**Kick-off: four-axis palletizing robot with a bag hand**

Builders of bagging lines want a palletizing robot that they can set beside their conveyor and pallet station as one unit: the arm, its pedestal and a fork hand for bags. They now fit general-purpose robots, which are slow to set up and drop bags when the air fails. We plan 300 a year. It is a middle-priced machine, so cost matters, but downtime matters more.

**Work**
- Payload 160 kg, hand included. A typical bag is 650 × 400 × 150 mm and weighs 50 kg.
- Tool flange reaches at least 2.7 m from the waist axis and covers a zone 1.3 m deep and 2.0 m high. The lowest layer lies on a 150 mm pallet.
- Pallets may stand on any side, so the waist needs a full turn.
- 400 bags an hour, one at a time, with a 100° swing.
- Bags stay level throughout, also with the power off.

**Safety**
- No bag may fall when the air fails.
- If a drive fails at full speed and full load, something solid must end the travel of each main axis, in both directions.

**Fits to**
- Conveyor with 50 mm rollers at 75 mm pitch.
- Tool face to ISO 9409-1-160-6-M10, so that buyers can fit other hands.
- The existing control cabinet: 400 V servo outputs, 24 V, and air at 0.6 MPa through a 10 mm hose.

**Limits**
- Floor space within 1.3 m square; arm, pedestal and hand within 2,100 kg.
- Dusty halls, 0 to 40 °C, two shifts. Any motor and any wearing part must come off without dismantling the arm.

We machine, weld, cut sheet and assemble in house. Outside suppliers offer every common kind of casting, forging, moulding, gear cutting, heat treatment and coating, and catalogue drives.

# The design

**What the arm has to hold**

The worst static case is 160 kg at full reach; the worst dynamic one is a drive failing at full speed. A lower arm of 1,160 mm and a forearm of 1,530 mm, opened to 158°, span 2,640 mm. With 120 mm from waist to shoulder and 250 mm from wrist pivot to hand axis, the flange reaches 3,010 mm.

**Keeping weight off the shoulder**

In a plain serial arm the shoulder drive carries the payload at its full lever: 160 × 9.81 × 2.89 = 4,540 N m before any arm weight. The reducer I want, of the 450E class, is rated 4,400 N m.

So the forearm is driven from the turret by a 360 mm crank and a parallel rod. The crank takes the forearm's moment, and the shoulder feels only the weight at the elbow. I estimate 4,200 N m at the shoulder and 3,430 at the crank. Two equal drives sit on opposite turret cheeks. Each has a 5.5 kW motor and a ratio of 1 + 40 × 68/16 = 171. The motor gives 35 × 171 × 0.8 = 4,790 N m, so the reducer's 4,400 governs. At 3,000 rpm the axis turns 105°/s.

**A hand that stays level without a motor**

A driven wrist pivot would need 160 × 9.81 × 0.25 = 392 N m from the payload alone. That is more than the hand's own drive gives (290 N m), so a larger reducer, motor and brake would ride on the forearm. Two levelling rods and a bell crank at the elbow do it with the power off.

With the forearm 15° up, the upper rod pulls on only 350 × sin 25° = 148 mm. At the drives' peak I estimate 2,520 N m at the wrist, hence 17 kN in that rod. The two rods pull on opposite faces of the bell crank and flex it. Each rod therefore has a self-aligning bearing there, and a rigid double-row one at its other end to hold it upright.

**A waist that turns fully and passes the cables**

A motor on the waist axis would block the way for the harness. I use a hollow 320C-class reducer, with the motor hanging in the base 160 mm off the axis. The ratio is 35.61 × 102/26 = 139.7, which gives 28 × 139.7 × 0.8 = 3,100 N m and 125°/s at 2,910 rpm. A cable tube of 100 mm bore runs through the middle.

A fixed stop would cost travel: a 56 mm dog and a 50 mm post at 335 mm radius block 18°, leaving ±171°. Instead the dog pushes a slider that moves 60 mm each way before a crush tube in it meets a post. The loaded arm brings about 6.3 kJ. A urethane buffer of 100 mm takes 2.3 kJ; the tube folds at 80 kN over 100 mm and takes 8.0, where 85 mm would leave only 6 to spare. It is replaced after a crash.

**Stops for the arms**

Five urethane buffers, two degrees beyond the software limits, stop the lower arm both ways, the arms opening and folding, and the forearm rising. The opening buffer meets a striker only 72 mm wide, which has to fit the forearm's slot. A steel plate bonded to the buffer loads its whole 100 mm face, so that by estimate it gives 35 mm instead of 39. The forearm's lowest angle has no buffer of its own.

**Materials that follow the load**

Iron with the same walls would add roughly 135 kg to the forearm, or 135 × 9.81 × 1.16 = 1,500 N m at the shoulder, which has 200 to spare. So lower arm, forearm, rods, bell crank and wrist are A356, with walls of 16 mm in the lower arm and 14 mm in the forearm. Base, drum, turret and motor adapters are grey iron, and the crank is ductile iron.

At 300 a year sand casting suits these large hollow shapes. It asks for 1.2° of draft, core openings and machined seats. The pedestal is welded from 150 mm square tube and plate. The arm's pins and pivot shafts are turned 42CrMo4; pinions are hobbed and case-hardened. Covers and brackets are laser-cut.

**Joints that must not slip or spread**

Fifteen M16 screws join each shoulder reducer to its link. At 100 kN each and friction of 0.15 they hold 0.15 × 100 × (12 × 0.127 + 3 × 0.102) = 27 kN m, against a peak of 11. The lower arm's far cheek runs on a roller bearing on the crank's trunnion, so both reducers share side loads. Elbow and wrist pivots have cylindrical roller bearings, because preloaded tapered ones would push the aluminium ears apart.

**Lifting a bag off rollers**

Two forks of eleven 12 mm tines at 75 mm pitch enter between the rollers; the 25 mm gaps leave 6.5 mm on each side. I size them for 105 kg at 2 g. Each tine then carries 95 N at 212 mm from its shank: 95 × 212/170 = 118 MPa. The hold-down's 402 N add 23, still easy for hardened stainless steel, which yields above 600.

That load opens each fork with 1,030 N × 0.1175 m = 121 N m, and the hold-down plate adds 26. Two 50 mm cylinders at 0.5 MPa shut it with 2 × 982 × 0.095 = 187 N m. When air fails the hold-down goes slack too, and an end lock in each cylinder holds 1,340 × 0.095 = 127 N m. Side pads centre the bag.

**Cables and hoses**

Between two stays the waist harness has a slack length of 670 mm, which takes 180° as 270° per metre. I use fine-stranded wires and thin cables there. The air hose turns on a rotary union. From the wrist box a separate plugged harness rolls as a loop in a cage round the hand axis, for 440° of turn. The cage has no room for a larger loop: I estimate its tightest bend at 46 mm; with the reverse bend on the drum it flexes as hard as on 33 mm, where 50 is usual. So it is a wearing part. Its life at two shifts has to be tested before release; if that is too short, the cage must be made wider.

**Assembly and service**

Base, waist reducer, drum and turret go up in that order. Crank, drive rod and lower arm are slung in as one, and the two reducers are bolted to them from outside. Forearm, wrist, levelling links and hand follow, then the harness.

The waist motor comes out downward through the pedestal's 560 mm opening; its pinion is smaller than its seal and passes through. The shoulder motors unbolt from outside. They hold the brakes, so only one comes off at a time, and its link is first let down onto a buffer by short pulses on the brake. For both, the lower arm is tipped back to its limit. It then sinks onto its rear buffer, which bears at most 4,200 × cos 38° / 0.22 = 15 kN. The forearm sinks until the arms are folded and rests on the buffer between them with 3,430 / 0.44 = 7.8 kN, while the shoulder's brake holds the lower arm. In a crash each of these buffers bears 50 kN on average.

**Check against the brief**

- Payload of 160 kg: not shown yet. By estimate the shoulder bears at most 4,200 of 4,400 N m at rest. The margin is only 5%, so the moment has to be summed from the weights of the drawn pieces, which exceed the budget. Above 4,400, the arm must lose weight or get a larger reducer.
- Reach: met, 3.01 m against 2.7.
- Zone: met. Flange radii of 1.3 to 2.6 m at heights of 0.6 to 2.6 m lie within all joint limits, and the closed tines get down to about 50 mm above the floor. Over a 150 mm pallet they need 150 + 64 = 214, as the tips dip when the forks open. With the forks open at the inner edge, clearance to the pedestal's corners is to be tested.
- Full turn: met, ±180°.
- 400 bags an hour: to be tested. The planned cycle is 7.5 s against 9 allowed.
- Level without power: met by the linkage; its flex under load is to be tested.
- Bag held without air: met. At 2 g the typical 50 kg bag needs 490 N × 0.125 m = 61 N m, and 105 kg in a bag only 400 mm wide needs 129. One lock would hold 127; the two hold 2 × 127 = 254 N m. That both share the load and let go together is to be tested.
- Solid stops both ways: missed at the forearm's lowest angle, which has a software limit only. The hand's axis has no stop either; it is not a main axis, so the brief asks for none, but an overrun would tear its harness, so a dragged stop that allows the 440° has to be worked out. A sixth buffer must catch the crank; the energy it takes and a seat for it on the turret, clear of the lower arm, have to be worked out. The forearm's lowest limit of 95°, of which the zone needs 89°, leaves room for it: from 105°, 2° of overrun and some 7° of stroke would drive the forearm into the wrist motor, which it meets near 110°. By estimate the waist's tube uses 79 of its 100 mm, the opening buffer 35 of its 40 and the lower arm's two 37 and 38. The buffers' margins are thin; a crash at full speed and load must prove all four.
- Tool face and cabinet: the face is met, with six M10 on 160 mm round a 100 mm pilot. The cabinet suits in its 400 V, 24 V and 10 mm air hose; whether its amplifiers give 15, 19, 19 and 6 A and read these encoders must be checked against its data.
- Conveyor: the tines fit the gaps. As the forks swing, the tips dip 64 mm below their closed height, so the room under and beside the rollers is to be tested on the line.
- Floor space: met on the floor, 1,160 mm square over the feet against 1,300. The far shoulder motor reaches 0.7 m from the waist axis, 1.6 m up.
- Mass: met. The budget is 1,670 kg; adding up the drawn pieces gives nearer 1,850 of the 2,100 allowed, to be weighed.
- Dust, temperature and life at two shifts: to be tested. Gear chambers and the arm's bearings are sealed; the hand's are 6205-2RS, since open ones would take in the dust.
- Service: met for motors, crush tubes, hand harness and the seal round the cable tube; missed for the seals of elbow and wrist pivot, which lie behind their bearings. The tube's seal sits in the underside of the base's floor, since on top it would lie under the waist reducer; the harness has to be drawn first. Its seat is bored backward through the floor, because the bridge that holds the harness lies below. The pivots' seals have no cheap cure: would the buyer accept changing them with forearm and wrist slung?
- Cost: not costed.

The model below has neither the sixth buffer nor the hand's stop yet. That holds up its release, and so do the shoulder's moment, the cabinet's data, the life of the hand's harness, the crash, the trial of the two locks and the buyer's answer on the pivots' seals.

design.py (build123d, millimetres) builds the pieces and their assembly, and ends with product, the parts list, where each made piece names the folder of its shop programs. Its other words: bodies: what moves as one, the first standing still; joins: how the copies of a body hold; joints: a tree, each at 0 in the pose drawn; stops: copies that meet at the end of a range; loops: pins that close a linkage; couples: gears, screws, belts and cables; followers: pushed along until they touch; order: each copy with the way it comes from, and how far; show: about six seconds of the product at work; stands: false if it is held, hung or bolted down; mounted: what a wall, door or bench holds; pushed: stays until it is moved on; yearly: how many are made in a year; spec: the ratings, loads, sizes and flows of such a product; drives: what moves each axis; tools: tool points with their payload; harnesses: wires and cables with their ends, holds and runs, cut to length. Part 1 of 5:

FILE: design.py
"""Four-axis palletizing robot, 160 kg payload, on a pedestal, with a fork hand for bags."""
import functools
import math
from collections import defaultdict
from contextlib import contextmanager
from types import SimpleNamespace as Sizes

from build123d import *


# ---------------------------------------------------------------- axes and links
# A link is drawn in side view: X along it, Z along its pivots, toward the conduit's side.
SHOULDER_OFFSET, SHOULDER_HEIGHT = 120, 870
LOWER_ARM, FOREARM, WRIST_OFFSET = 1160, 1530, 250
CRANK = 360
REAR_LEG, REAR_LEG_ANGLE = 360, 20  # lower levelling loop
FRONT_LEG, FRONT_LEG_ANGLE = 350, 140  # upper levelling loop
ARM_ANGLE, FOREARM_ANGLE, HAND_ANGLE = 57, -2, -4
ARM_TRAVEL, CRANK_TRAVEL = (40, 180), (-15, 95)  # from the rear horizontal
FOLDED, OPENED = 30, 158  # the least and the greatest angle between the arms
OVERRUN = 2  # degrees from the end of a travel to its buffer
BUFFER = Sizes(d=80, length=80, stud=12, thread=24)  # takes 1.5 kJ in 40 mm
LARGE_BUFFER = 100  # its diameter; it takes 2.3 kJ in 40 mm
BUFFER_PLATE = 8  # on the opening buffer's face, so that the narrower striker loads all of it
BUFFERS = {"Buffer": BUFFER.d, "Large buffer": LARGE_BUFFER}
DRAFT, LEAD, SLIP, PUSH = 1.2, 0.6, 0.04, 0.02  # draft of castings, lead-in chamfers, play of spigots, play of ground shafts
SNUG = 0.02  # interference of bearing rings and diamond pins
DIAMOND_PLAY = 0.06  # across the lands of a diamond pin
SPOT = 2  # depth of the spot faces under screw heads on castings
TAPER = math.tan(math.radians(DRAFT))
PITCH = {3: 0.5, 4: 0.7, 5: 0.8, 6: 1, 8: 1.25, 10: 1.5, 12: 1.75, 16: 2, 20: 2.5}
CLEAR = {3: 3.4, 4: 4.5, 5: 5.5, 6: 6.6, 8: 9, 10: 11, 12: 13.5, 16: 17.5, 20: 22}


def polar(r, angle, centre=(0, 0)):
    return centre[0] + r * math.cos(math.radians(angle)), centre[1] + r * math.sin(math.radians(angle))


def swung(point, angle):
    return tuple(Vector(point).rotate(Axis.Z, angle))[:2]


def circle_of(count, d, start=0, centre=(0, 0)):
    return [polar(d / 2, start + 360 * k / count, centre) for k in range(count)]


def corners(x, y, centre=(0, 0)):
    return [(centre[0] + i * x, centre[1] + j * y) for i, j in ((1, 1), (-1, 1), (-1, -1), (1, -1))]


def journal(bearing):
    return bearing[0] + SNUG


def housed(bearing):
    return round(bearing[1] - SNUG, 3)


CENTRE = [(0, 0)]
REAR_PIN, FRONT_PIN = polar(REAR_LEG, REAR_LEG_ANGLE), polar(FRONT_LEG, FRONT_LEG_ANGLE)

# ---------------------------------------------------------------- pedestal, base, waist
PEDESTAL = Sizes(width=940, height=725, top=28, plate=30, opening=560, leg=150, leg_wall=8, leg_r=12, skirt=440, skirt_t=10, foot=260, foot_t=20, foot_at=450, anchors=90)
LEG_AT, LEG_LENGTH = (PEDESTAL.width - PEDESTAL.leg) / 2, PEDESTAL.height - PEDESTAL.top - PEDESTAL.foot_t
BASE = Sizes(foot=800, cut=135, foot_t=50, spot=32, wall_r=362, room_r=342, deck_r=412, deck_flat=388, deck=260, deck_t=22, neck_r=298, neck=325, front=385, rear=450, panel_z=144,
             ceiling=278, motor_seat=270, floor=300, top=360, register=10, bearing_top=321, bridge_z=156, bridge_t=24)
BASE_BOLTS, SPARE_HOLES, JACK_SCREWS, LIFTING_HOLES = corners(250, 350), corners(350, 250), corners(303, 303), corners(276, 276)
RATING_PLATE = (226, 140, 1)  # on the battery cover
BASE_DOWELS = [(360, 205), (360, -205)]
PANEL = Sizes(width=300, height=160, t=4, window=(256, 120), screws=corners(138, 62))
NECK_PAD, HOME_EYE = 305, (0, 43)  # the home switch stands on the base's neck and looks up at the stop dog
DECK_GROMMET = (-NECK_PAD - HOME_EYE[1], 0)  # for its lead
WAIST_GREASE, WAIST_VENT = [(-150, 0), (0, -150)], polar(92, 126)  # nipple and drain in the base, overflow in the drum
WAIST = Sizes(module=2.5, pinion=26, wheel=102, ratio=35.61, spigot=394, flange=460, flange_t=35, height=110, pilot=220,
              case_bolts=circle_of(16, 430, 11.25), output_bolts=circle_of(12, 290, 15))  # hollow cycloidal reducer, size 320C
WAIST_MOTOR_AT = (0, WAIST.module * (WAIST.pinion + WAIST.wheel) / 2)
GEAR_BEARING = (140, 175, 18)  # 61828, under the centre gear
GEAR_SEAT = GEAR_BEARING[1] + PUSH  # H7: the outer ring stands still under its load and slides in
DRUM = Sizes(gap=5, foot_r=300, r=328, height=190, web=140, web_t=31, rim_r=268, parting=165, flat=295, dog_z=50)
DOG_SCREWS, HOME_DOG_WIDTH = [(-64, 0), (64, 0)], 56
STOP_DOG = Sizes(foot=150, foot_t=26, width=40, finger=56, height=60, screws=[(-42, 0), (42, 0)], head=16.5, pocket=(150.4, 56, 8))  # its foot lies in a milled pocket
CRUSH = Sizes(d=38, length=145, stroke=100, screw=10)  # a tube that folds at a steady 80 kN: 8.0 kJ
SLIDER = Sizes(at=(418, 90), t=40, slot=52, rail=30, end=35, nose=40, tip=314, travel=60, posts=[(0, 55), (0, -55)], post=50, spigot=70, play=1, head=8, head_d=76, boss=106, web=50)  # the waist's end stop
SLIDER_POSE = 30  # the slider stays where the dog last left it
SLOT_END = SLIDER.posts[0][1] + SLIDER.post / 2 + SLIDER.travel + CRUSH.length
TUBE = Sizes(d=110, bore=100, length=228, flange=150, flange_t=6, gland=4, screws=circle_of(4, 132, 45))

# ---------------------------------------------------------------- turret and shoulder drives
TURRET = Sizes(floor=40, spot=26, near_in=120, near_out=220, lug=156, ring=224, register=25, far_in=195, far_out=272, top=232, window=(165, -245), window_d=64, corner=(-134, -280))
TRANSPORT_LUG = (362, 18)
LUG_HOLES = [(TRANSPORT_LUG[0] + 20, TRANSPORT_LUG[1] + y) for y in (30, -30)]
TURRET_RISE = SHOULDER_HEIGHT - BASE.neck - DRUM.gap - DRUM.height
RIM_BOLTS = [polar(300, a) for a in (-15, 0, 15, 75, 90, 105, 240, 255, 270, 285, 300)]
SUNK_BOLTS, SUNK = [polar(300, a) for a in (165, 195)], 17  # the lower arm comes down over these two
TURRET_BOLTS = RIM_BOLTS + SUNK_BOLTS
SPINE = Sizes(half=58, front=35, heel=55, top=-178, under=-340, pad=-294, slot=(92, 200), slot_width=76, arm_buffer=-232, crank_buffer=322)  # bridges the turret's well
BACK_BUFFER, FOLD_BUFFER = (216, 82), (442, -84)  # x and z on the lower arm's back
CRANK_ZERO, GAUGE_PIN = (235, 85), 8  # a gauge pin passes through the far cheek into the level crank
CHEEK_HOLE = (-50, -282)
TURRET_DOWELS = [polar(300, a) for a in (7.5, 180)]
SHOULDER = Sizes(module=2, pinion=16, wheel=68, pins=40, gears=3, gear_z=82, gear_t=18, carrier=80, body=320, flange=390, seat=90, back=115, spigot=330, pilot=180, motor=210,
                 near=110, far=185, case_bolts=circle_of(24, 364, 7.5), dowel=(115, 0), thread=42,  # size 450E
                 output_bolts=[polar(r, 60 + 120 * k + a) for k in range(3) for r, a in ((127, -18.75), (127, -6.25), (102, 0), (127, 6.25), (127, 18.75))])  # 27 kN m by friction at 100 kN each
ADAPTER = Sizes(r=202, flange=142, step_r=160, step=165, nose_r=142, room_r=120, room=178, head=13, grease=[(0, 106), (0, -106)])
BIG_MOTOR = Sizes(frame=180, flange_t=18, spigot=114.3, bolts=circle_of(4, 200, 45), screw=12, shaft=35, collar=45, shaft_length=79, key=10, key_top=20.5, tap=8, rotor=100, brake=55, encoder_d=100, encoder=66)
SMALL_MOTOR = Sizes(frame=100, flange_t=10, spigot=95, bolts=circle_of(4, 115, 45), screw=8, shaft=19, collar=25, shaft_length=55, key=6, key_top=12, tap=5, rotor=52, brake=40, encoder_d=100, encoder=36)
SHOULDER_STACK, WAIST_STACK, WRIST_STACK = 185, 135, 120  # stator housings
SHOULDER_PINION = Sizes(start=80, teeth_to=101, neck=26, nose=5, sleeve_from=123, sleeve=55, seal=(55, 72, 8))
WRIST_PINION = Sizes(start=52, teeth_to=67, neck=25, nose=1, sleeve_from=85, sleeve=35, seal=(35, 47, 7))
WAIST_PINION = Sizes(start=7, sleeve_to=32, neck=57, teeth_from=53, end=80, seal=(72, 95, 10))
PINION_GAP, SEAL_DEPTH = 7, 20  # from the motor's face
SWITCH_FEET = {"front": -35, "rear": 60}  # on the near cheek's top
SWITCH_EYES = {"front": (-55, 108), "rear": (130, 42)}
BRACKET_SCREWS = [(-18, -30), (18, -30)]

# ---------------------------------------------------------------- arms, rods, pivots
ARM = Sizes(half=100, wall=16, hub=166, back=((166, -36), (780, -80)), root_gap=72, fork_gap=85, fork=135, rib=79, trough=-26, lane=33, slot=(490, 96), slot_size=(150, 44))
ROOT = Sizes(bearing=(110, 170, 45), opening=158, face=104, inside=50, float=3, ring_t=5, screws=circle_of(6, 196, 30))  # 23022: the arm's far cheek runs on the crank's trunnion
FORE = Sizes(half=75, wall=14, boss=78, slot=40, window_d=90, windows=[(-1000, 112), (-600, 178), (-200, 208)])
ELBOW = Sizes(bearing=(65, 100, 26), spacer=75, seal=10, face=139, ear=112, nipple=-90, cap=140, screws=circle_of(6, 122))  # NCF 3013
KNUCKLE = Sizes(bearing=(50, 80, 23), spacer=60, seal=8, face=128, ear=72, nipple=0, cap=124, screws=circle_of(3, 102, 70))  # NCF 3010
PIVOT_KEEPER = Sizes(t=12, grip=5, rim=9, screws=circle_of(4, 32, 45))
CAP_CROWN = 4
CAP_ROOM = 7  # in the closed caps, for the keeper and its screws
CAP_SPIGOT, GREASE_GAP, SEAL_LIP, SHIM = 7, 4, 10, 0.5  # each outer ring has its rib toward the cap; the shims there set 0.05 of end play
DRIVE_EYE = Sizes(bearing=(50, 80, 40), r=66, half=28, pin=60, flange=104, flange_t=8, screws=circle_of(6, 84), ring_screws=circle_of(4, 108, 45))
STRIKER = Sizes(top=78, t=13, length=96, half=36)  # on the drive rod's upper eye: it meets the buffer in the lower arm's fork
ROD_EYE = Sizes(r=52, width=40, web=16, gap=6, pin=30, spigot=20)
# A levelling rod is held upright by its eye at turret or wrist; its other eye aligns itself to the bell crank, which flexes between the two rods.
RIGID_EYE = Sizes(kind="Rod", bearing=(ROD_EYE.pin, 72, 30.2), lip=7, opening=65, cap=102, screws=circle_of(4, 86, 45))  # 3306
ALIGNING_EYE = Sizes(kind="Aligning", bearing=(ROD_EYE.pin, 62, 25), lip=5, opening=55, cap=98, screws=circle_of(4, 80, 45))  # BS2-2206
BELL = Sizes(bearing=(50, 110, 44.4), near=-225, width=50, web=13, rib=22, hub=76, lip=3, opening=98, cap=146, screws=circle_of(4, 128, 45))  # 3310
CAP_DOME = Sizes(height=9, d=30, room=16)  # over the head of a keeper's screw
ROD_BOW, ROD_KNEE = (290, -214), (262, -342)  # the lower rod clears the far motor adapter to the end of the forward buffer's stroke; it is 140 deep at its knee
KEEPER_T, BRACKET_T, DOG_T = 5, 5, 3
WAIST_BUNDLE, CHEEK_BUNDLE, HAND_BUNDLE, AIR_HOSE = 30, 18, 18, 10
STAY = Sizes(eye=(WAIST_BUNDLE / 2 + 10, 51), off=WAIST_BUNDLE / 2 + 2.5)  # two stays hold the harness above and below the waist, with slack between them
AIR_EYE = (-STAY.eye[0], STAY.eye[1])  # for the clip of the air swivel
SWIVEL = Sizes(bottom=-42, top=15, inlet=-28, spindle=16, outlet=40)  # rotary union on the waist's axis
BRIDGE_X = STAY.off - BRACKET_SCREWS[0][1]
BRIDGE_CLIPS, TIE_BAR = [(BRIDGE_X, -185), (BRIDGE_X, -240)], (335, 118)  # screws of P-clips; a bar across the lower arm's hollow
LUG_CLIP, HORN_CLIP = (272, 60), (262, 32)
UPPER_ROD_CLIPS = [(165 + 400 * k, -13, 0) for k in range(4)]  # x, y, direction
LOWER_ROD_CLIPS, BELL_CLIPS = [(150, -130, -40), (600, -158, 15), (985, -54, 15)], [(150, 135, -30), (-85, 175, 20)]
CONDUIT, SADDLE_HEIGHT, SADDLE_SCREWS = 42, 28, [(0, 35), (0, -35)]
ARM_SADDLES = [(630, 86, ARM.half, -12), (938, 6, ARM.fork, -24)]  # x, y, z, direction
FORE_SADDLES = [(-143, 186, FORE.half, 182), (-714, 146, FORE.half, 188), (-1235, 45, FORE.half, 200)]
HOOD_SCREWS = corners(50, 32, ARM.slot)
COVER_SCREWS = circle_of(4, 112, 45)

# ---------------------------------------------------------------- wrist
WRIST = Sizes(module=1.5, pinion=20, wheel=28, pins=40, gears=2, gear_z=54, gear_t=10, carrier=52, flange=190, seat=30, back=50, spigot=160, pilot=50, motor=150, drop=165,
              case_bolts=circle_of(8, 175, 22.5), output_bolts=circle_of(6, 76), dowel=polar(48, 30))  # size 40E
HOUSING = Sizes(r=122, gap=82, plug=(-272, -56), half=125, front=128, front_y=-65, box_screws=corners(16, 9, (0, -11)), ring_screws=circle_of(4, 218, 45), grease=[(0, 64), (0, -64)])
REST = Sizes(at=(-112, -34), length=64, leg=34, shelf=58, t=3, screws=[(-20, -20), (20, -20)])  # a shelf on the near ear keeps the conduit from sagging on the hose cage
LEVER_FOOT = (-180, -65)
LEVER = Sizes(t=45, pad=(200, 66), wall=38, thread=25, screws=corners(84, 17, LEVER_FOOT) + corners(56, 17, LEVER_FOOT), dowels=circle_of(2, 40, 0, LEVER_FOOT))  # its foot holds by friction
FLANGE = Sizes(d=200, height=35, t=18, neck=120, pilot=100, recess=8, bolts=circle_of(6, 160, 30), dowel=(80, 0))  # tool face: ISO 9409-1-160-6-M10
HAND_ZERO = (-87.5, 0)  # a gauge pin passes through hand and flange into the wrist housing
SPACER_HEIGHT, SPACER_DOWELS = 60, circle_of(2, 160, 120)
CAGE = Sizes(r=272, t=5, gap=68, posts=circle_of(12, 524, 6), lower_bore=400)
TRAY = Sizes(r=196, drum=210, wall=3, height=56, posts=corners(125, 125), clip=148, slot=(100, 132), lie=118)  # the cage's inner floor and wall turn with the hand; clip and slot
CAGE_CLIP, CAGE_LIE = 222, 244  # where the hand's bundle is fixed on the lower ring, and its radius along the posts
BOX = Sizes(length=230, height=145, depth=96, t=3, boss=11, rib=(14, 16), lid=3, gasket=3, squeezed=2, y=28, conduit=(80, 18), lead=(-22, 5), hose=(-20, 50), lamp=(-10, 50))
HOSE_INSERT = {"air": ((4.5, 0), 10), "cable": ((-6.5, 0), 5.8)}  # the two holes in the hose gland's seal

# ---------------------------------------------------------------- hand: origin on top of its plate, X along the bag
HAND = Sizes(length=380, width=530, top=16, plate=20, shaft=(225, -130), shaft_d=25, lever_x=238, lever_t=20, eye=(265, -35), tie_up=(229, -75), tie_down=(196, -177))
FORK_BEARING = (HAND.shaft_d, 52, 15)  # 6205
END_PLATE_X = HAND.length / 2 - HAND.plate
FRAME_SCREWS, FRAME_DOWELS = [-240, -120, 0, 120, 240], [-180, 180]
BAR = Sizes(length=790, width=30, height=25, y=320, top=-387)
TINE = Sizes(d=12, seat=12.1, count=11, pitch=75, proud=8, drop=95, reach=316, bend=32, pin=4, pin_z=-8)
TINE_PLACES = [(TINE.pitch * (k - TINE.count // 2), 0) for k in range(TINE.count)]
ANGLE = Sizes(t=3, width=28, foot=35, height=112, foot_screw=27, tine=TINE.d + 1, bolts=(42, 98))  # ties a tine bar to its lever
PAD = Sizes(y=215, t=3, lever_x=95, lever_t=15, horn=(225, -55), anchor=(25, -55), leg=28, back=268, clamps=(-270, -320), tie_screws=(-130, -190))
SLEEVE = Sizes(long=28, short=16, d=26, journal=12, length=16.2)
FORK_CYLINDER = Sizes(length=2 * HAND.eye[0], barrel=285, d=57, bore=50, rod=20, stroke=125)
PAD_CYLINDER = Sizes(length=PAD.horn[0] - PAD.anchor[0], barrel=140, d=70, bore=63, rod=20, stroke=15)
PRESSER = Sizes(body=(48, 112, 209), stroke=175, plate=12, screws=corners(15, 24), sheet=(640, 260, 5), holes=corners(297, 58))
MANIFOLD = Sizes(z=-48, size=(170, 56, 54), base=28, ports=15, screws=[(76, -48), (-76, -48)])  # on the rear end plate
HOSE_CLIP, CLIP_ANGLE = (150, 30), 90
TIE_LENGTH = math.dist(HAND.tie_up, (-HAND.tie_down[0], HAND.tie_down[1]))
ROD_END = Sizes(length=50, thread=18)
BOARD = Sizes(size=(100, 60), t=1.6, holes=corners(45, 25), plug=(16, -18), pegs=[(-23.3, 26), (23.2, 14)], standoff=10)

UP, DOWN = (Align.CENTER, Align.CENTER, Align.MIN), (Align.CENTER, Align.CENTER, Align.MAX)


# ================================================================ sketches and features
def hub(x, y, r):
    return x, y, r, "hub"


def outline(*nodes):
    """A face from corners (x, y), rounded corners (x, y, r) and, counter-clockwise, hubs that the edge wraps round."""
    runs, edges = [], []
    for a, b in zip(nodes, nodes[1:] + nodes[:1]):
        ra, rb = (n[2] if len(n) == 4 else 0 for n in (a, b))
        span = Vector(b[:2]) - Vector(a[:2])
        way = span.normalized().rotate(Axis.Z, math.degrees(math.asin((ra - rb) / span.length)))
        out = Vector(way.Y, -way.X)
        runs.append([Vector(a[:2]) + out * ra, Vector(b[:2]) + out * rb, way])
    turns = list(zip(nodes, runs[-1:] + runs[:-1], runs))
    for node, before, after in turns:
        if len(node) == 3:
            back = node[2] * math.tan(math.radians(before[2].get_angle(after[2])) / 2)
            before[1], after[0] = before[1] - before[2] * back, after[0] + after[2] * back
    for node, before, after in turns:
        assert (after[1] - after[0]).dot(after[2]) > -1e-6, f"no room for the radius after {node}"
        if len(node) > 2:
            edges.append(Edge.make_tangent_arc(before[1], before[2], after[0]))
        if (after[1] - after[0]).length > 1e-6:
            edges.append(Edge.make_line(after[0], after[1]))
    face = Face(Wire(edges))
    return face if face.normal_at().Z > 0 else -face


def bent_strip(points, t, r):
    """The section of a sheet that lies left of the points, bent to the inside radius r."""
    points = [Vector(p) for p in points]
    ways = [(b - a).normalized() for a, b in zip(points, points[1:])]
    right, left = [], []
    for p, u, v in zip(points, ways[:1] + ways, ways + ways[-1:]):
        q, turn = p + Vector(-u.Y - v.Y, u.X + v.X) * (t / (1 + u.dot(v))), u.cross(v).Z
        radii = ((), ()) if abs(turn) < 1e-9 else ((r + t,), (r,)) if turn > 0 else ((r,), (r + t,))
        right.append((p.X, p.Y, *radii[0]))
        left.append((q.X, q.Y, *radii[1]))
    return outline(*right, *reversed(left))


def gear_outline(module, teeth):
    """Involute spur teeth, 20 degrees, one of them on +X, thinned for backlash."""
    pitch = module * teeth / 2
    base, tip, root = pitch * math.cos(math.radians(20)), pitch + module, pitch - 1.25 * module
    involute = lambda r: math.tan(a := math.acos(min(base / r, 1))) - a
    half = lambda r: math.degrees((math.pi / 2 - BACKLASH) / teeth + involute(pitch) - involute(r))
    low, edges = max(base, root), []
    for k in range(teeth):
        at = lambda r, side, tooth=k: polar(r, 360 * tooth / teeth + side * half(r))
        for side in (-1, 1):
            edges.append(Edge.make_three_point_arc(at(low, side), at((low + tip) / 2, side), at(tip, side)))
            if low > root:
                edges.append(Edge.make_line(at(root, side), at(low, side)))
        edges += [Edge.make_line(at(tip, -1), at(tip, 1)), Edge.make_line(at(root, 1), at(root, -1, k + 1))]
    face = Face(Wire(edges))
    return face if face.normal_at().Z > 0 else -face


BACKLASH = 0.06  # of the module


def above(z):
    return Plane.XY.offset(z)


def below(z):
    """A face that looks down; holes on it keep their X and Y."""
    return Plane((0, 0, z), x_dir=(1, 0, 0), z_dir=(0, 0, -1))


def spots(face, points):
    flip = -1 if face.z_dir.Z < -0.999 else 1
    return [face.location * Pos(x, flip * y) for x, y in points]


def turned(*profile):
    """A solid of revolution about Z from (radius, z) corners."""
    return Solid.revolve(Plane.XZ * outline(*profile), 360, Axis.Z)


def prism(face, start, end, plane=Plane.XY):
    return Solid.extrude(plane.offset(start) * face, plane.z_dir * (end - start))


def drafted(face, start, end, edge=0):
    """A cast block that narrows from the level start to the level end, where its edge is rounded."""
    block = prism(face, start, end)
    block = block.draft([f for f in block.faces() if abs(f.normal_at().Z) < 0.5], above(start) if end > start else below(start), DRAFT)
    return block.fillet(edge, block.faces().sort_by(Axis.Z)[-1 if end > start else 0].edges()) if edge else block


def disc(r, centre=(0, 0)):
    return Pos(centre) * Face(Wire.make_circle(r))


def rounded(width, height, r, centre=(0, 0)):
    return outline(*[(x, y, r) for x, y in corners(width / 2, height / 2, centre)])


def sink(face, points, *profile):
    tool = turned((0, 0), *profile, (0, profile[-1][1]))
    add([spot * tool for spot in spots(face, points)], mode=Mode.SUBTRACT)


def drill(face, points, d, depth):
    sink(face, points, (d / 2, 0), (d / 2, -depth))


def seat(face, points, d, depth):
    """A bored or reamed hole with its lead-in."""
    sink(face, points, (d / 2 + LEAD, 0), (d / 2, -LEAD), (d / 2, -depth))


def dowel_hole(face, points, d, depth):
    """Blind and reamed, with the drill's point."""
    sink(face, points, (d / 2 + LEAD, 0), (d / 2, -LEAD), (d / 2, -depth), (0.1, -depth - 0.3 * d))


def tap(face, points, size, depth):
    """A blind thread, with the tap drill two pitches deeper."""
    core = (size - PITCH[size]) / 2
    sink(face, points, (size / 2, 0), (size / 2, -depth), (core, -depth), (core, -depth - 2 * PITCH[size]))


def edge_face(point, angle, z=0, lean=0):
    """A face on the rim of a side view, looking out at the angle."""
    return Plane((*point, z), x_dir=(*polar(1, angle + 90), 0), z_dir=(*polar(1, angle), lean))


def clip_eye(bore):
    return bore / 2 + 10, bore / 2 + 2.5


def saddle_holes(x, y, z, angle):
    return [polar(v, angle + 90, (x, y)) for _, v in SADDLE_SCREWS]


def ring(bore, outside, height):
    with BuildPart() as part:
        Cylinder(outside / 2, height, align=UP)
        Hole(bore / 2)
    return part.part


# ================================================================ pedestal
def make_pedestal_top():
    with BuildPart() as top:
        with BuildSketch():
            RectangleRounded(PEDESTAL.width, PEDESTAL.width, PEDESTAL.leg_r)
            Circle(PEDESTAL.opening / 2, mode=Mode.SUBTRACT)  # the waist motor is changed through it
        extrude(amount=PEDESTAL.top)
        drill(above(PEDESTAL.top), BASE_BOLTS, 20, PEDESTAL.top)
        drill(above(PEDESTAL.top), BASE_DOWELS, 16, PEDESTAL.top)
    return top.part


def make_pedestal_leg():
    p = PEDESTAL
    with BuildPart() as leg:
        with BuildSketch():
            RectangleRounded(p.leg, p.leg, p.leg_r)
            RectangleRounded(p.leg - 2 * p.leg_wall, p.leg - 2 * p.leg_wall, p.leg_r - p.leg_wall, mode=Mode.SUBTRACT)
        extrude(amount=LEG_LENGTH)
        drill(Plane.YZ.offset(p.leg / 2), [(0, 60)], 8.5, p.leg_wall)  # vent
    return leg.part


def make_pedestal_skirt():
    with BuildPart() as skirt:
        Box(PEDESTAL.width - 2 * PEDESTAL.leg, PEDESTAL.skirt, PEDESTAL.skirt_t, align=UP)
    return skirt.part


def make_pedestal_foot():
    with BuildPart() as foot:
        with BuildSketch():
            RectangleRounded(PEDESTAL.foot, PEDESTAL.foot, 6)
            with Locations([p for p in corners(PEDESTAL.anchors, PEDESTAL.anchors) if max(p) > 0]):
                Circle(CLEAR[20] / 2, mode=Mode.SUBTRACT)
        extrude(amount=PEDESTAL.foot_t)
    return foot.part


# ================================================================ base and waist
FRONT_PANEL = Plane((-BASE.front, 0, BASE.panel_z), x_dir=(0, -1, 0), z_dir=(-1, 0, 0))
REAR_PANEL = Plane((BASE.rear, 0, BASE.panel_z), x_dir=(0, 1, 0), z_dir=(1, 0, 0))
NECK_FACE = Plane((-NECK_PAD, 0, BASE.neck), x_dir=(0, -1, 0), z_dir=(-1, 0, 0))
STOP_POSTS = [(SLIDER.at[0], SLIDER.at[1] + y) for _, y in SLIDER.posts]


def foot_outline(grow=0):
    a, b = BASE.foot / 2 + grow, BASE.foot / 2 - BASE.cut + grow / 2
    return outline(*[(x, y, 15) for x, y in ((a, -b), (a, b), (b, a), (-b, a), (-a, b), (-a, -b), (-b, -a), (b, -a))])


@functools.cache
def base_room():
    """The hollow of the base, with both windows"""
    b, under = BASE, BASE.deck - BASE.deck_t
    with BuildPart() as room:
        add(turned((0, 0), (b.room_r, 0), (b.room_r, under, 12), (b.neck_r - 10, under), (b.neck_r - 18, under + 8), (b.neck_r - 18, b.floor - 10), (b.neck_r - 26, b.floor - 2),
                   (225, b.floor - 2, 10), (205, b.ceiling), (0, b.ceiling)))
        for panel in (FRONT_PANEL, REAR_PANEL):
            add([prism(rounded(*PANEL.window, 20), -20, 0, panel), prism(rounded(290, 160, 20), -150, -20, panel)])
        for turn in (0, 90):  # it stands on its four corners
            Box(b.foot + 20, 370, 8, rotation=(0, 0, turn), align=UP)
        add(prism(rounded(184, 184, 30, WAIST_MOTOR_AT), b.motor_seat, b.floor), mode=Mode.SUBTRACT)
        add(prism(rounded(44, b.bridge_t, 4, (BRIDGE_X, b.bridge_z + b.bridge_t / 2)), -34, b.room_r, Plane.XZ), mode=Mode.SUBTRACT)
    return room.part


@functools.cache
def base_body():
    b, under = BASE, BASE.deck - BASE.deck_t
    with BuildPart() as body:
        add(turned((0, b.foot_t), (b.wall_r + 12, b.foot_t), (b.wall_r, b.foot_t + 12), (b.wall_r, under, 10), (b.deck_r, under, 4), (b.deck_r, b.deck, 4), (b.neck_r + 2, b.deck, 35),
                   (b.neck_r, b.neck, 5), (245, b.neck), (240, b.neck + 5), (238, b.top), (194, b.top), (192, b.floor, 6), (101, b.floor, 4), (100, b.bearing_top), (81, b.bearing_top), (80, b.floor), (0, b.floor)))
        Box(2 * b.deck_flat, 2 * b.deck_flat, b.top, align=UP, mode=Mode.INTERSECT)
        add(drafted(disc(38.5, WAIST_MOTOR_AT), b.top + 1, b.floor - 2), mode=Mode.SUBTRACT)  # room for the pinion
        add(drafted(foot_outline(), 0, b.foot_t, 4))
        add([drafted(disc(SLIDER.boss / 2, post), under + 2, b.top) for post in STOP_POSTS])  # they carry the end stop; a web and two ribs tie them to each other and to the neck
        add(drafted(rounded(SLIDER.web, math.dist(*STOP_POSTS), 4, (b.deck_flat - 4 + SLIDER.web / 2, SLIDER.at[1])), under + 2, b.top))
        add([drafted(rounded(150, 30, 4, (x - 90, y)), under + 4, b.neck - 8, 3) for x, y in STOP_POSTS])
        add(prism(rounded(72, b.neck - b.deck, 4, (0, (b.deck - b.neck) / 2 - 6)), -20, 0, NECK_FACE))
        add(prism(rounded(330, under - b.foot_t + 10, 4, (0, b.panel_z)), 6 - b.front, b.rear - 6, Plane.YZ))
        add([prism(rounded(PANEL.width + 8, PANEL.height + 8, 8), -6, 0, panel) for panel in (FRONT_PANEL, REAR_PANEL)])
    return body.part


def base_casting():
    return base_body() - base_room()


def make_base():
    b = BASE
    with BuildPart() as base:
        add(base_casting())
        drill(below(0), BASE_BOLTS + SPARE_HOLES, CLEAR[20], b.foot_t)
        drill(above(b.foot_t), BASE_BOLTS + SPARE_HOLES, b.spot, SPOT)
        drill(below(0), JACK_SCREWS, 16, b.foot_t)
        dowel_hole(below(0), BASE_DOWELS, 16, 22)
        seat(above(b.top), CENTRE, WAIST.spigot, b.register)
        seat(above(b.bearing_top), CENTRE, GEAR_SEAT, GEAR_BEARING[2])
        seat(above(b.top), STOP_POSTS, SLIDER.post, SLIDER.spigot)
        tap(above(b.top - SLIDER.spigot), STOP_POSTS, 12, 24)
        seat(below(b.ceiling), CENTRE, 130, 12)  # for the tube's seal; bored backward through the floor, as the bridge lies below
        drill(above(b.floor), CENTRE, TUBE.d + 4, b.floor - b.motor_seat)
        drill(below(b.motor_seat), [WAIST_MOTOR_AT], WAIST_PINION.seal[0] + 1, b.floor - b.motor_seat)
        seat(below(b.motor_seat), [WAIST_MOTOR_AT], BIG_MOTOR.spigot, 5)
        seat(below(b.motor_seat + 5), [WAIST_MOTOR_AT], WAIST_PINION.seal[1], SEAL_DEPTH - 5)
        tap(below(b.motor_seat), [(x, y + WAIST_MOTOR_AT[1]) for x, y in BIG_MOTOR.bolts], 12, 20)
        drill(below(b.ceiling), WAIST_GREASE, 8, b.floor - b.ceiling)
        drill(below(b.bridge_z), BRIDGE_CLIPS + [(BRIDGE_X, x) for x, _ in BRACKET_SCREWS], 6, b.bridge_t)
        tap(above(b.top), WAIST.case_bolts, 12, 23)
        drill(above(b.deck), LIFTING_HOLES, 16, b.deck_t)
        drill(above(b.deck), [DECK_GROMMET], 20, 40)
        tap(NECK_FACE, BRACKET_SCREWS, 6, 13)
        for panel in (FRONT_PANEL, REAR_PANEL):
            tap(panel, PANEL.screws, 6, 12)
    return base.part


def make_battery_cover():
    with BuildPart() as cover:
        extrude(rounded(PANEL.width, PANEL.height, 6), PANEL.t)
        drill(above(PANEL.t), PANEL.screws, CLEAR[6], PANEL.t)
        drill(above(PANEL.t), BOARD.holes, 4.2, PANEL.t)  # for clinched standoffs
    return cover.part


def make_rating_plate():
    with BuildPart() as plate:
        extrude(rounded(*RATING_PLATE[:2], 3), RATING_PLATE[2])
    return plate.part


SOCKETS, AIR_INLET, EARTH_STUD = {"power": (-58, -8), "signal": (72, -8)}, (0, -44), (12, 38)
SOCKET_LENGTHS = {"power": 140, "signal": 113}  # heavy-duty bulkhead housings, sizes 24B and 16B


def socket_screws(name, centre=(0, 0)):
    return corners(SOCKET_LENGTHS[name] / 2 - 5, 16, centre)


def make_connector_plate():
    with BuildPart() as plate:
        with BuildSketch():
            RectangleRounded(PANEL.width, PANEL.height, 6)
            for name, centre in SOCKETS.items():
                with Locations(centre):
                    RectangleRounded(SOCKET_LENGTHS[name] - 27, 36, 2, mode=Mode.SUBTRACT)
        extrude(amount=PANEL.t)
        drill(above(PANEL.t), PANEL.screws, CLEAR[6], PANEL.t)
        drill(above(PANEL.t), [EARTH_STUD], 6, PANEL.t)
        drill(above(PANEL.t), [p for socket in SOCKETS.items() for p in socket_screws(*socket)], 4, PANEL.t)
        drill(above(PANEL.t), [AIR_INLET], 18.5, PANEL.t)
    return plate.part


def make_battery_board():
    with BuildPart() as board:
        Box(*BOARD.size, BOARD.t, align=UP)
        drill(above(BOARD.t), BOARD.holes, 3.2, BOARD.t)
        drill(above(BOARD.t), BOARD.pegs, 2.6, BOARD.t)  # of the cell's holder
    return board.part


DRUM_FLAT = Plane((-DRUM.flat, 0, DRUM.dog_z), x_dir=(0, -1, 0), z_dir=(-1, 0, -TAPER))
DOG_FACE = Plane((-DRUM.flat - 1, 0, DRUM.dog_z), x_dir=(0, -1, 0), z_dir=(-1, 0, 0))  # the outside of the stop dog's foot


@functools.cache
def drum_casting():
    d, web_top = DRUM, DRUM.web + DRUM.web_t
    with BuildPart() as drum:
        add(turned((0, d.web), (178, d.web), (182, d.web + 4), (d.foot_r - 22, d.web + 4, 15), (d.foot_r - 18, 0, 4), (d.foot_r, 0, 4), (d.foot_r + 2, 75, 80),
                   (d.r - 1, 150, 60), (d.r + 0.6, d.parting), (d.r, d.height), (d.rim_r, d.height), (d.rim_r - 2, web_top - 3, 8), (168, web_top - 3), (164, web_top), (0, web_top)))
        add(drafted(outline((-246, -150), (-246, 150), (-292, 50), (-292, -50)), d.web + 5, 10))  # backs the stop dog
        add(prism(rounded(200, 100, 2, (0, -18)), 0, 20, DRUM_FLAT), mode=Mode.SUBTRACT)
    return drum.part


def make_drum():
    d, web_top = DRUM, above(DRUM.web + DRUM.web_t)
    with BuildPart() as drum:
        add(drum_casting())
        seat(below(d.web), CENTRE, WAIST.pilot, 6)
        seat(web_top, CENTRE, TUBE.d + 4.8, TUBE.gland)  # squeezes the tube's 3 mm O-ring by a fifth
        drill(web_top, CENTRE, TUBE.d, d.web_t)
        drill(web_top, [WAIST_VENT], 8, d.web_t)
        drill(web_top, WAIST.output_bolts, CLEAR[16], d.web_t)
        tap(web_top, TUBE.screws, 6, 12)
        tap(above(d.height), TURRET_BOLTS, 16, 32)
        dowel_hole(above(d.height), TURRET_DOWELS, 16, 20)
        add(prism(rounded(*STOP_DOG.pocket), -STOP_DOG.foot_t, 0, DOG_FACE), mode=Mode.SUBTRACT)
        drill(DOG_FACE.offset(-STOP_DOG.foot_t), STOP_DOG.screws, 16, 30)
    return drum.part


def make_home_dog():
    s = STOP_DOG
    with BuildPart() as dog:
        wing = polar(60, -20, (80, 0))
        extrude(Plane.XZ * bent_strip([(-wing[0], wing[1]), (-80, 0), (80, 0), wing], DOG_T, DOG_T), HOME_DOG_WIDTH / 2, both=True)
        extrude(rounded(2 * s.screws[1][0] + 26, s.width + 2, 2), DOG_T, mode=Mode.SUBTRACT)
        drill(above(DOG_T), DOG_SCREWS, CLEAR[6], DOG_T)
    return dog.part


def make_stop_dog():
    """The pocket's end takes the stop's 80 kN; the finger then bears 230 MPa, and the tilt asks 60 kN of a screw that is tightened to 100."""
    s = STOP_DOG
    with BuildPart() as dog:
        Box(s.foot, s.width, s.foot_t, align=DOWN)
        Box(s.finger, s.width, s.height, align=UP)
        drill(above(0), s.screws, CLEAR[16], s.foot_t)
        drill(above(0), s.screws, 26, s.head)
        tap(above(0), DOG_SCREWS, 6, 12)
    return dog.part


def make_stop_slider():
    """The dog pushes it along until one of the two crush tubes in its slot meets a post, so that the waist has a full turn"""
    s = SLIDER
    tip, y = s.tip - s.at[0], -s.at[1]
    with BuildPart() as slider:
        with BuildSketch():
            RectangleRounded(s.slot + 2 * s.rail, 2 * (SLOT_END + s.end), 20)
            add(outline((0, y + s.nose / 2), (tip, y + s.nose / 2, 4), (tip, y - s.nose / 2, 4), (0, y - s.nose / 2)))
            RectangleRounded(s.slot, 2 * SLOT_END, 6, mode=Mode.SUBTRACT)
        extrude(amount=s.t)
        drill(Plane.XZ.offset(SLOT_END + s.end), [(0, s.t / 2)], CLEAR[CRUSH.screw], 2 * (SLOT_END + s.end))
    return slider.part


POST_TOP = SLIDER.t + SLIDER.play + SLIDER.head


def make_stop_post():
    s, r, head = SLIDER, (SLIDER.post - SLIP) / 2, SLIDER.head_d / 2
    with BuildPart() as post:
        add(turned((0, -s.spigot), (r - 1, -s.spigot), (r, 1 - s.spigot), (r, s.t + s.play), (head, s.t + s.play), (head, POST_TOP - 1), (head - 1, POST_TOP), (0, POST_TOP)))
        Hole(CLEAR[12] / 2)
    return post.part


def switch_bracket(*edge, eye, hole=12.5):
    """An angle: its foot on z = 0 toward -Y, its upright on y = 0 with a hole for an M12 proximity switch or a clip's screw."""
    t = BRACKET_T
    with BuildPart() as bracket:
        extrude(Plane.YZ * bent_strip([(-44, 0), (0, 0), (0, 22)], t, t), 32, both=True)
        add(prism(outline((-32, 22), (32, 22), *edge), 0, t, Plane.XZ))
        drill(Plane.XZ.offset(t), [eye], hole, t)
        drill(above(t), BRACKET_SCREWS, CLEAR[6], t)
    return bracket.part


def make_home_switch_bracket():
    return switch_bracket(hub(*HOME_EYE, 18), eye=HOME_EYE)


def make_front_switch_bracket():
    return switch_bracket((20, 70, 20), hub(*SWITCH_EYES["front"], 20), (-80, 40, 10), eye=SWITCH_EYES["front"])


def make_rear_switch_bracket():
    return switch_bracket(hub(*SWITCH_EYES["rear"], 18), (-32, 62, 10), eye=SWITCH_EYES["rear"])


def make_harness_stay():
    with BuildPart() as stay:
        add(switch_bracket(hub(*STAY.eye, 12), hub(*AIR_EYE, 12), eye=STAY.eye, hole=6))
        drill(Plane.XZ.offset(BRACKET_T), [AIR_EYE], 6, BRACKET_T)
    return stay.part


def make_cable_tube():
    r, t = (TUBE.d - SLIP) / 2, TUBE
    with BuildPart() as tube:
        add(turned((t.bore / 2, -t.length), (r - 1, -t.length), (r, 3 - t.length), (r, 0), (t.flange / 2, 0), (t.flange / 2, t.flange_t), (t.bore / 2 + 1, t.flange_t), (t.bore / 2, t.flange_t - 1)))
        drill(above(t.flange_t), t.screws, CLEAR[6], t.flange_t)
    return tube.part


def keyway(motor, start, end):
    with Locations((0, 0, start)):
        Box(motor.key_top + 0.3, motor.key, end - start, align=(Align.MIN, Align.CENTER, Align.MIN), mode=Mode.SUBTRACT)


def make_waist_pinion():  # z = 0 is the motor's face
    p, r = WAIST_PINION, WAIST_PINION.seal[0] / 2
    with BuildPart() as pinion:
        add(turned((0, p.start), (r, p.start), (r, p.sleeve_to - 3), (r - 1, p.sleeve_to), (p.neck / 2, p.sleeve_to), (p.neck / 2, p.teeth_from), (0, p.teeth_from)))
        add(prism(gear_outline(WAIST.module, WAIST.pinion), p.teeth_from, p.end))
        seat(below(p.start), CENTRE, BIG_MOTOR.shaft, p.end)
        keyway(BIG_MOTOR, p.start, p.end)
    return pinion.part


def input_pinion(p, reducer, motor):
    """A long sun pinion on a keyed motor shaft; z = 0 is the reducer's output face"""
    mouth, bottom, r = reducer.motor - PINION_GAP, reducer.motor - motor.shaft_length - 1, p.sleeve / 2
    with BuildPart() as pinion:
        add(turned((0, p.teeth_to), (p.neck / 2, p.teeth_to), (p.neck / 2, p.sleeve_from), (r - p.nose, p.sleeve_from), (r, p.sleeve_from + 3), (r, mouth), (0, mouth)))
        add(prism(gear_outline(reducer.module, reducer.pinion), p.start, p.teeth_to))
        seat(above(mouth), CENTRE, motor.shaft, mouth - bottom)
        drill(above(bottom + 8), CENTRE, 2 * motor.key_top + 2, 8)  # chip room for the keyway
        drill(above(bottom), CENTRE, CLEAR[motor.tap], bottom)
        keyway(motor, bottom + 4, mouth)
    return pinion.part


def make_shoulder_pinion():
    return input_pinion(SHOULDER_PINION, SHOULDER, BIG_MOTOR)


def make_wrist_pinion():
    return input_pinion(WRIST_PINION, WRIST, SMALL_MOTOR)


# ================================================================ turret: side view, origin on the shoulder axis
TURRET_FOOT = Plane((SHOULDER_OFFSET, -TURRET_RISE, 0), x_dir=(1, 0, 0), z_dir=(0, 1, 0))
TURRET_SOLE = Plane(TURRET_FOOT.origin, x_dir=(1, 0, 0), z_dir=(0, -1, 0))
CHEEK_TOP = Plane((0, TURRET.top - 4 * TAPER, TURRET.near_in + 4), x_dir=(1, 0, 0), z_dir=(0, 1, TAPER))
FAR_SEAT = SHOULDER.far + SHOULDER.seat
BACK_SLOPE = math.degrees(math.atan2(ARM.back[1][1] - ARM.back[0][1], ARM.back[1][0] - ARM.back[0][0]))


def arm_back(x, z):
    """A point of the lower arm's back in its side view."""
    return x, ARM.back[0][1] + (x - ARM.back[0][0]) * math.tan(math.radians(BACK_SLOPE)) + abs(z) * TAPER


BACK_STOP, BUFFER_PAD = ARM_TRAVEL[0] - OVERRUN, LARGE_BUFFER / 2 + 4
BUFFER_SEATS = {
    "forward": edge_face((SPINE.front, SPINE.arm_buffer), 180),
    "back": edge_face(swung(arm_back(*BACK_BUFFER), BACK_STOP), BACK_STOP + BACK_SLOPE + 90, BACK_BUFFER[1]).offset(-BUFFER.length),
    "crank": edge_face((SPINE.crank_buffer, SPINE.pad), 90),
}
STAY_SEAT = Plane((SHOULDER_OFFSET - STAY.off, SPINE.top, 0), x_dir=(0, 0, 1), z_dir=(0, 1, 0))


def back_block():
    ends = [tuple(BUFFER_SEATS["back"].from_local_coords((u, 0)))[:2] for u in (-BUFFER_PAD, BUFFER_PAD)]
    return outline((*ends[0], 4), (*ends[1], 4), (192, -60, 20), (236, -96, 20), (290, -24, 40))


def turret_anvils():
    """The spine and the block on the near cheek that carry the buffers"""
    s, t = SPINE, TURRET
    with BuildPart() as anvils:
        add(prism(disc(DRUM.rim_r + 6), s.under + TURRET_RISE, t.floor, TURRET_FOOT))
        add(prism(outline((100, s.under, 6), (420, s.under), (420, t.floor - TURRET_RISE), (100, t.floor - TURRET_RISE, 6)), -t.far_in - 5, t.near_in + 5), mode=Mode.INTERSECT)
        add(prism(outline((s.heel, s.under, 6), (370, s.under), (370, s.pad, 6), (230, s.pad, 40), (s.slot[0] + 12, s.top, 6), (s.front, s.top, 2),
                          (s.front, s.arm_buffer - BUFFER_PAD, 2), (s.heel, s.arm_buffer - BUFFER_PAD - 6, 6)), -s.half, s.half))
        add(prism(rounded(s.slot[1] - s.slot[0], s.slot_width, 20, (sum(s.slot) / 2 - SHOULDER_OFFSET, 0)), 0, 200, TURRET_FOOT), mode=Mode.SUBTRACT)
        add(prism(back_block(), BACK_BUFFER[1] - LARGE_BUFFER / 2, t.near_in))
        add(drafted(outline(hub(230, -42, 14), hub(244, -20, 14)), BACK_BUFFER[1] - LARGE_BUFFER / 2, t.near_in - 4, 6), mode=Mode.SUBTRACT)
    return anvils.part


@functools.cache
def turret_gap():
    """The room between the cheeks, the well in the floor and the cored holes."""
    t, floor = TURRET, TURRET.floor - TURRET_RISE
    with BuildPart() as gap:
        add(prism(disc(DRUM.rim_r), -60, 150, TURRET_FOOT))
        add(prism(disc(900), -t.far_in, t.near_in), mode=Mode.INTERSECT)
        add(prism(outline((floor, t.near_in, 12), (floor, -100, 20), (floor + 62, -145, 30), (floor + 80, -t.far_in, 30), (320, -t.far_in), (320, t.near_in)), -330, 520, Plane.YZ))
        add(prism(disc(SHOULDER.body / 2 + 3), t.register - FAR_SEAT, SHOULDER.near + SHOULDER.seat - t.register))
        add([prism(disc(SHOULDER.body / 2 - 3), -FAR_SEAT, t.ring), prism(disc(DRUM.rim_r + 14), 0, 4, TURRET_FOOT)])
        add(prism(disc(t.window_d / 2, t.window), -t.far_out, t.near_out))
    return gap.part

@functools.cache
def turret_pockets():
    """The near cheek is cored out from inside, the far one from outside"""
    t, floor = TURRET, TURRET.floor - TURRET_RISE
    skirt = outline((-150, -60), (-182, -130, 10), (-172, -232, 40), (-141, floor, 8), (335, floor, 8), (222, -150, 60), (216, -40, 4))
    with BuildPart() as pockets:
        add([prism(skirt, t.near_in, t.near_out - 25), prism(skirt, -t.far_out, -t.far_in - 25)])
        add([prism(disc(206), -t.far_out, t.near_out), prism(back_block(), t.near_in, t.near_out)], mode=Mode.SUBTRACT)
        add(TURRET_FOOT * turned((0, 0), (DRUM.r - 50, 0), (DRUM.r + 85, 150), (DRUM.r + 175, 700), (0, 700)), mode=Mode.INTERSECT)
        add([prism((disc(210) - disc(185) - back_block()).face(), t.near_in, t.near_in + 48), prism(disc(202) - disc(180), -t.far_in - 40, -t.far_in)])
        add([prism(disc(14, (-188, 115)), t.near_in, t.near_out - 35), prism(rounded(40, 40, 10, t.corner), -t.far_out, -168)])
        add(prism((rounded(400, 300, 5, (250, 130)) - disc(224)).face(), -t.far_in - 27, -t.far_in))  # the horn for the lower rod is thinner
        bay = [(*tuple(BUFFER_SEATS["back"].from_local_coords((u, 0, w)))[:2], 3) for u, w in ((-66, 0), (-66, 130), (80, 130), (80, 0))]
        add(prism(outline(*bay), t.near_in, t.lug - 18))  # room for the back buffer
        add(prism(disc(50, (340, -230)), 5 - t.far_in, -140))  # and for the crank at the end of its buffer's stroke
    return pockets.part


@functools.cache
def turret_body():
    t, foot = TURRET, 10 - TURRET_RISE
    lug = outline((150, -170), (300, -130, 100), hub(*TRANSPORT_LUG, 85), (150, 130))
    near = outline((-150, foot), (385, foot), (245, -150, 200), (232, 95, 90), (115, t.top, 60), (-90, t.top, 40), (-228, 140, 40), (-232, 50, 200), (-195, -240, 100))
    far = outline((-150, foot), (385, foot), (245, -150, 200), (245, 10, 80), hub(*REAR_PIN, 55), hub(0, 0, 222), (-195, -240, 100))
    with BuildPart() as body:
        add(drafted(near, t.near_in, t.near_out, 10))
        add(drafted(lug, t.near_in, t.lug, 8))
        add(drafted(far, -90, -t.far_out, 10))
        add(TURRET_FOOT * turned((0, 0), (DRUM.r - 2, 0), (DRUM.r - 2, 25), (DRUM.r + 110, 150), (DRUM.r + 200, 700), (0, 700)), mode=Mode.INTERSECT)
        add(TURRET_FOOT * turned((0, 0), (DRUM.r, 0), (DRUM.r, t.floor, 5), (0, t.floor)))
        add(drafted(disc(216), t.near_out - 1, t.ring))
        add([drafted(disc(200), 1 - t.far_out, -FAR_SEAT), drafted(disc(36, REAR_PIN), 1 - t.far_out, -FAR_SEAT)])
        add(prism(outline((10 - DRUM.r, -36), (10 - DRUM.r, 36), (-4 - DRUM.r, 30), (-5 - DRUM.r, 0), (-4 - DRUM.r, -30)), 0, t.floor - 6, TURRET_FOOT))  # pad for the zero mark
    return body.part


def turret_casting():
    return turret_body() - turret_gap() - turret_pockets() + turret_anvils()


def make_turret():
    t, near_seat = TURRET, SHOULDER.near + SHOULDER.seat
    with BuildPart() as turret:
        add(turret_casting())
        drill(above(t.ring), CENTRE, SHOULDER.flange + 2, t.ring - near_seat)
        for face in (above(near_seat), below(-FAR_SEAT)):
            seat(face, CENTRE, SHOULDER.body, 80)
            tap(face, SHOULDER.case_bolts, 12, 24)
        seat(below(-FAR_SEAT), [REAR_PIN], ROD_EYE.pin, ROD_EYE.spigot + 1)
        tap(below(ROD_EYE.spigot + 1 - FAR_SEAT), [REAR_PIN], 12, 23)
        drill(TURRET_FOOT.offset(t.floor), TURRET_BOLTS, CLEAR[16], t.floor)
        seat(TURRET_SOLE, [(x, -y) for x, y in TURRET_DOWELS], 16, t.floor)
        drill(TURRET_FOOT.offset(t.floor), RIM_BOLTS, t.spot, SPOT)
        drill(TURRET_FOOT.offset(t.floor), SUNK_BOLTS, t.spot, SUNK)
        for face in BUFFER_SEATS.values():
            tap(face, CENTRE, BUFFER.stud, BUFFER.thread + 3)
        tap(STAY_SEAT, BRACKET_SCREWS, 6, 13)
        seat(below(-t.far_out), [CRANK_ZERO], GAUGE_PIN, t.far_out - t.far_in)
        drill(above(t.near_out), [CHEEK_HOLE], 12, 25)
        drill(above(t.lug), LUG_HOLES, 16, t.lug - t.near_in)
        tap(above(t.lug), [LUG_CLIP], 6, 12)
        tap(below(-t.far_out), [HORN_CLIP], 6, 14)
        tap(CHEEK_TOP, [(u + x, y) for u in SWITCH_FEET.values() for x, y in BRACKET_SCREWS], 6, 13)
    return turret.part


@functools.cache
def motor_adapter_casting():
    a, s = ADAPTER, SHOULDER
    with BuildPart() as adapter:
        add(turned((0, a.room), (a.room_r, a.room, 8), (a.room_r + 2, s.back + 8, 4), (s.spigot / 2 - 4, s.back + 8), (s.spigot / 2 - 3, s.back), (a.r, s.back), (a.r - 1, a.flange, 3),
                   (a.step_r + 1, a.flange, 4), (a.step_r, a.step, 4), (a.nose_r + 1, a.step, 4), (a.nose_r, s.motor), (0, s.motor)))
    return adapter.part


def motor_seat(face, motor, pinion, wall):
    seat(face, CENTRE, motor.spigot, 5)
    seat(face.offset(-5), CENTRE, pinion.seal[1], SEAL_DEPTH - 5)
    drill(face, CENTRE, pinion.sleeve + 5, wall)
    tap(face, motor.bolts, motor.screw, motor.screw + 9)


def make_motor_adapter():
    a, s = ADAPTER, SHOULDER
    with BuildPart() as adapter:
        add(motor_adapter_casting())
        seat(below(s.back), CENTRE, s.spigot, 11)
        with Locations(above(a.flange)), Locations(s.case_bolts):
            CounterBoreHole(CLEAR[12] / 2, 10.5, a.head, a.flange - s.back)
        motor_seat(above(s.motor), BIG_MOTOR, SHOULDER_PINION, s.motor - a.room)
        drill(above(s.motor), a.grease, 8, s.motor - a.room)
    return adapter.part


# ================================================================ lower arm, crank, forearm
def tail_pin(opening):
    """Where the drive rod's upper pin lies in the lower arm's side view."""
    return polar(CRANK, -opening, (LOWER_ARM, 0))


OPEN_BUFFER = (round(tail_pin(OPENED + 5)[0]), round(tail_pin(OPENED + OVERRUN)[1] + STRIKER.top + BUFFER_PLATE + BUFFER.length))  # its seat
OPEN_SEAT, OPEN_SHELF = edge_face(OPEN_BUFFER, -90), 32


def buffer_boss(x):
    """The outline of a boss on the lower arm's back"""
    return outline((x - BUFFER_PAD, -120), (x + BUFFER_PAD, -120), (x + BUFFER_PAD, ARM.trough + 12, 6), (x - BUFFER_PAD, ARM.trough + 12, 6))


@functools.cache
def lower_arm_body():
    side = outline(hub(0, 0, ARM.hub), (*ARM.back[0], 8), (*ARM.back[1], 2000), hub(LOWER_ARM, 0, ELBOW.ear), (830, 210, 600), (424, 231, 1500), (115, 281, 40), (55, 322, 30), (-25, 316, 25), (-60, 215, 60))
    flare = [(-300, ARM.half), (770, ARM.half, 260), (850, ARM.fork, 14), (1400, ARM.fork)]
    with BuildPart() as half:
        add(drafted(side, 0, ARM.fork + 5))
        add(prism(outline(*flare, (1400, 200), (-300, 200)), -400, 400, Plane.XZ), mode=Mode.SUBTRACT)
        fillet([e for f in half.faces() if f.normal_at().Z > 0.5 for e in f.edges() if e.bounding_box().size.X > 0.01], 10)
        mirror(about=Plane.XY)
        add([drafted(disc(152), ARM.half - 1, SHOULDER.near), drafted(disc(112), 1 - ARM.half, -ROOT.face)])
        add(drafted(outline((25, 205, 10), (175, 185, 10), (50, 305, 10)), ARM.half - 1, ARM.half + 12, 4))  # gusset
        for way in (1, -1):
            add(drafted(disc(88, (LOWER_ARM, 0)), way * (ARM.fork - 1), way * ELBOW.face))
        for x, reach in ((BACK_BUFFER[0], TURRET.near_in - 5), (FOLD_BUFFER[0], FOLD_BUFFER[1] - LARGE_BUFFER / 2)):  # lugs widen the back for two buffers
            start = math.copysign(ARM.half - 12, reach)
            add(drafted(outline(*[(*arm_back(x + u, start), 3) for u in (-BUFFER_PAD, BUFFER_PAD)], (x + 40, -5, 10), (x - 40, -5, 10)), start, reach))
        add(drafted(rounded(58, 20, 9, (FOLD_BUFFER[0], -27)), FOLD_BUFFER[1] - LARGE_BUFFER / 2, -ARM.half - 1, 4), mode=Mode.SUBTRACT)
        add(drafted(disc(DRIVE_EYE.flange / 2 + 10, tail_pin(OPENED + 9)), -ARM.fork, 10 - ARM.rib), mode=Mode.SUBTRACT)  # the drive pin's flange swings in here
    return half.part
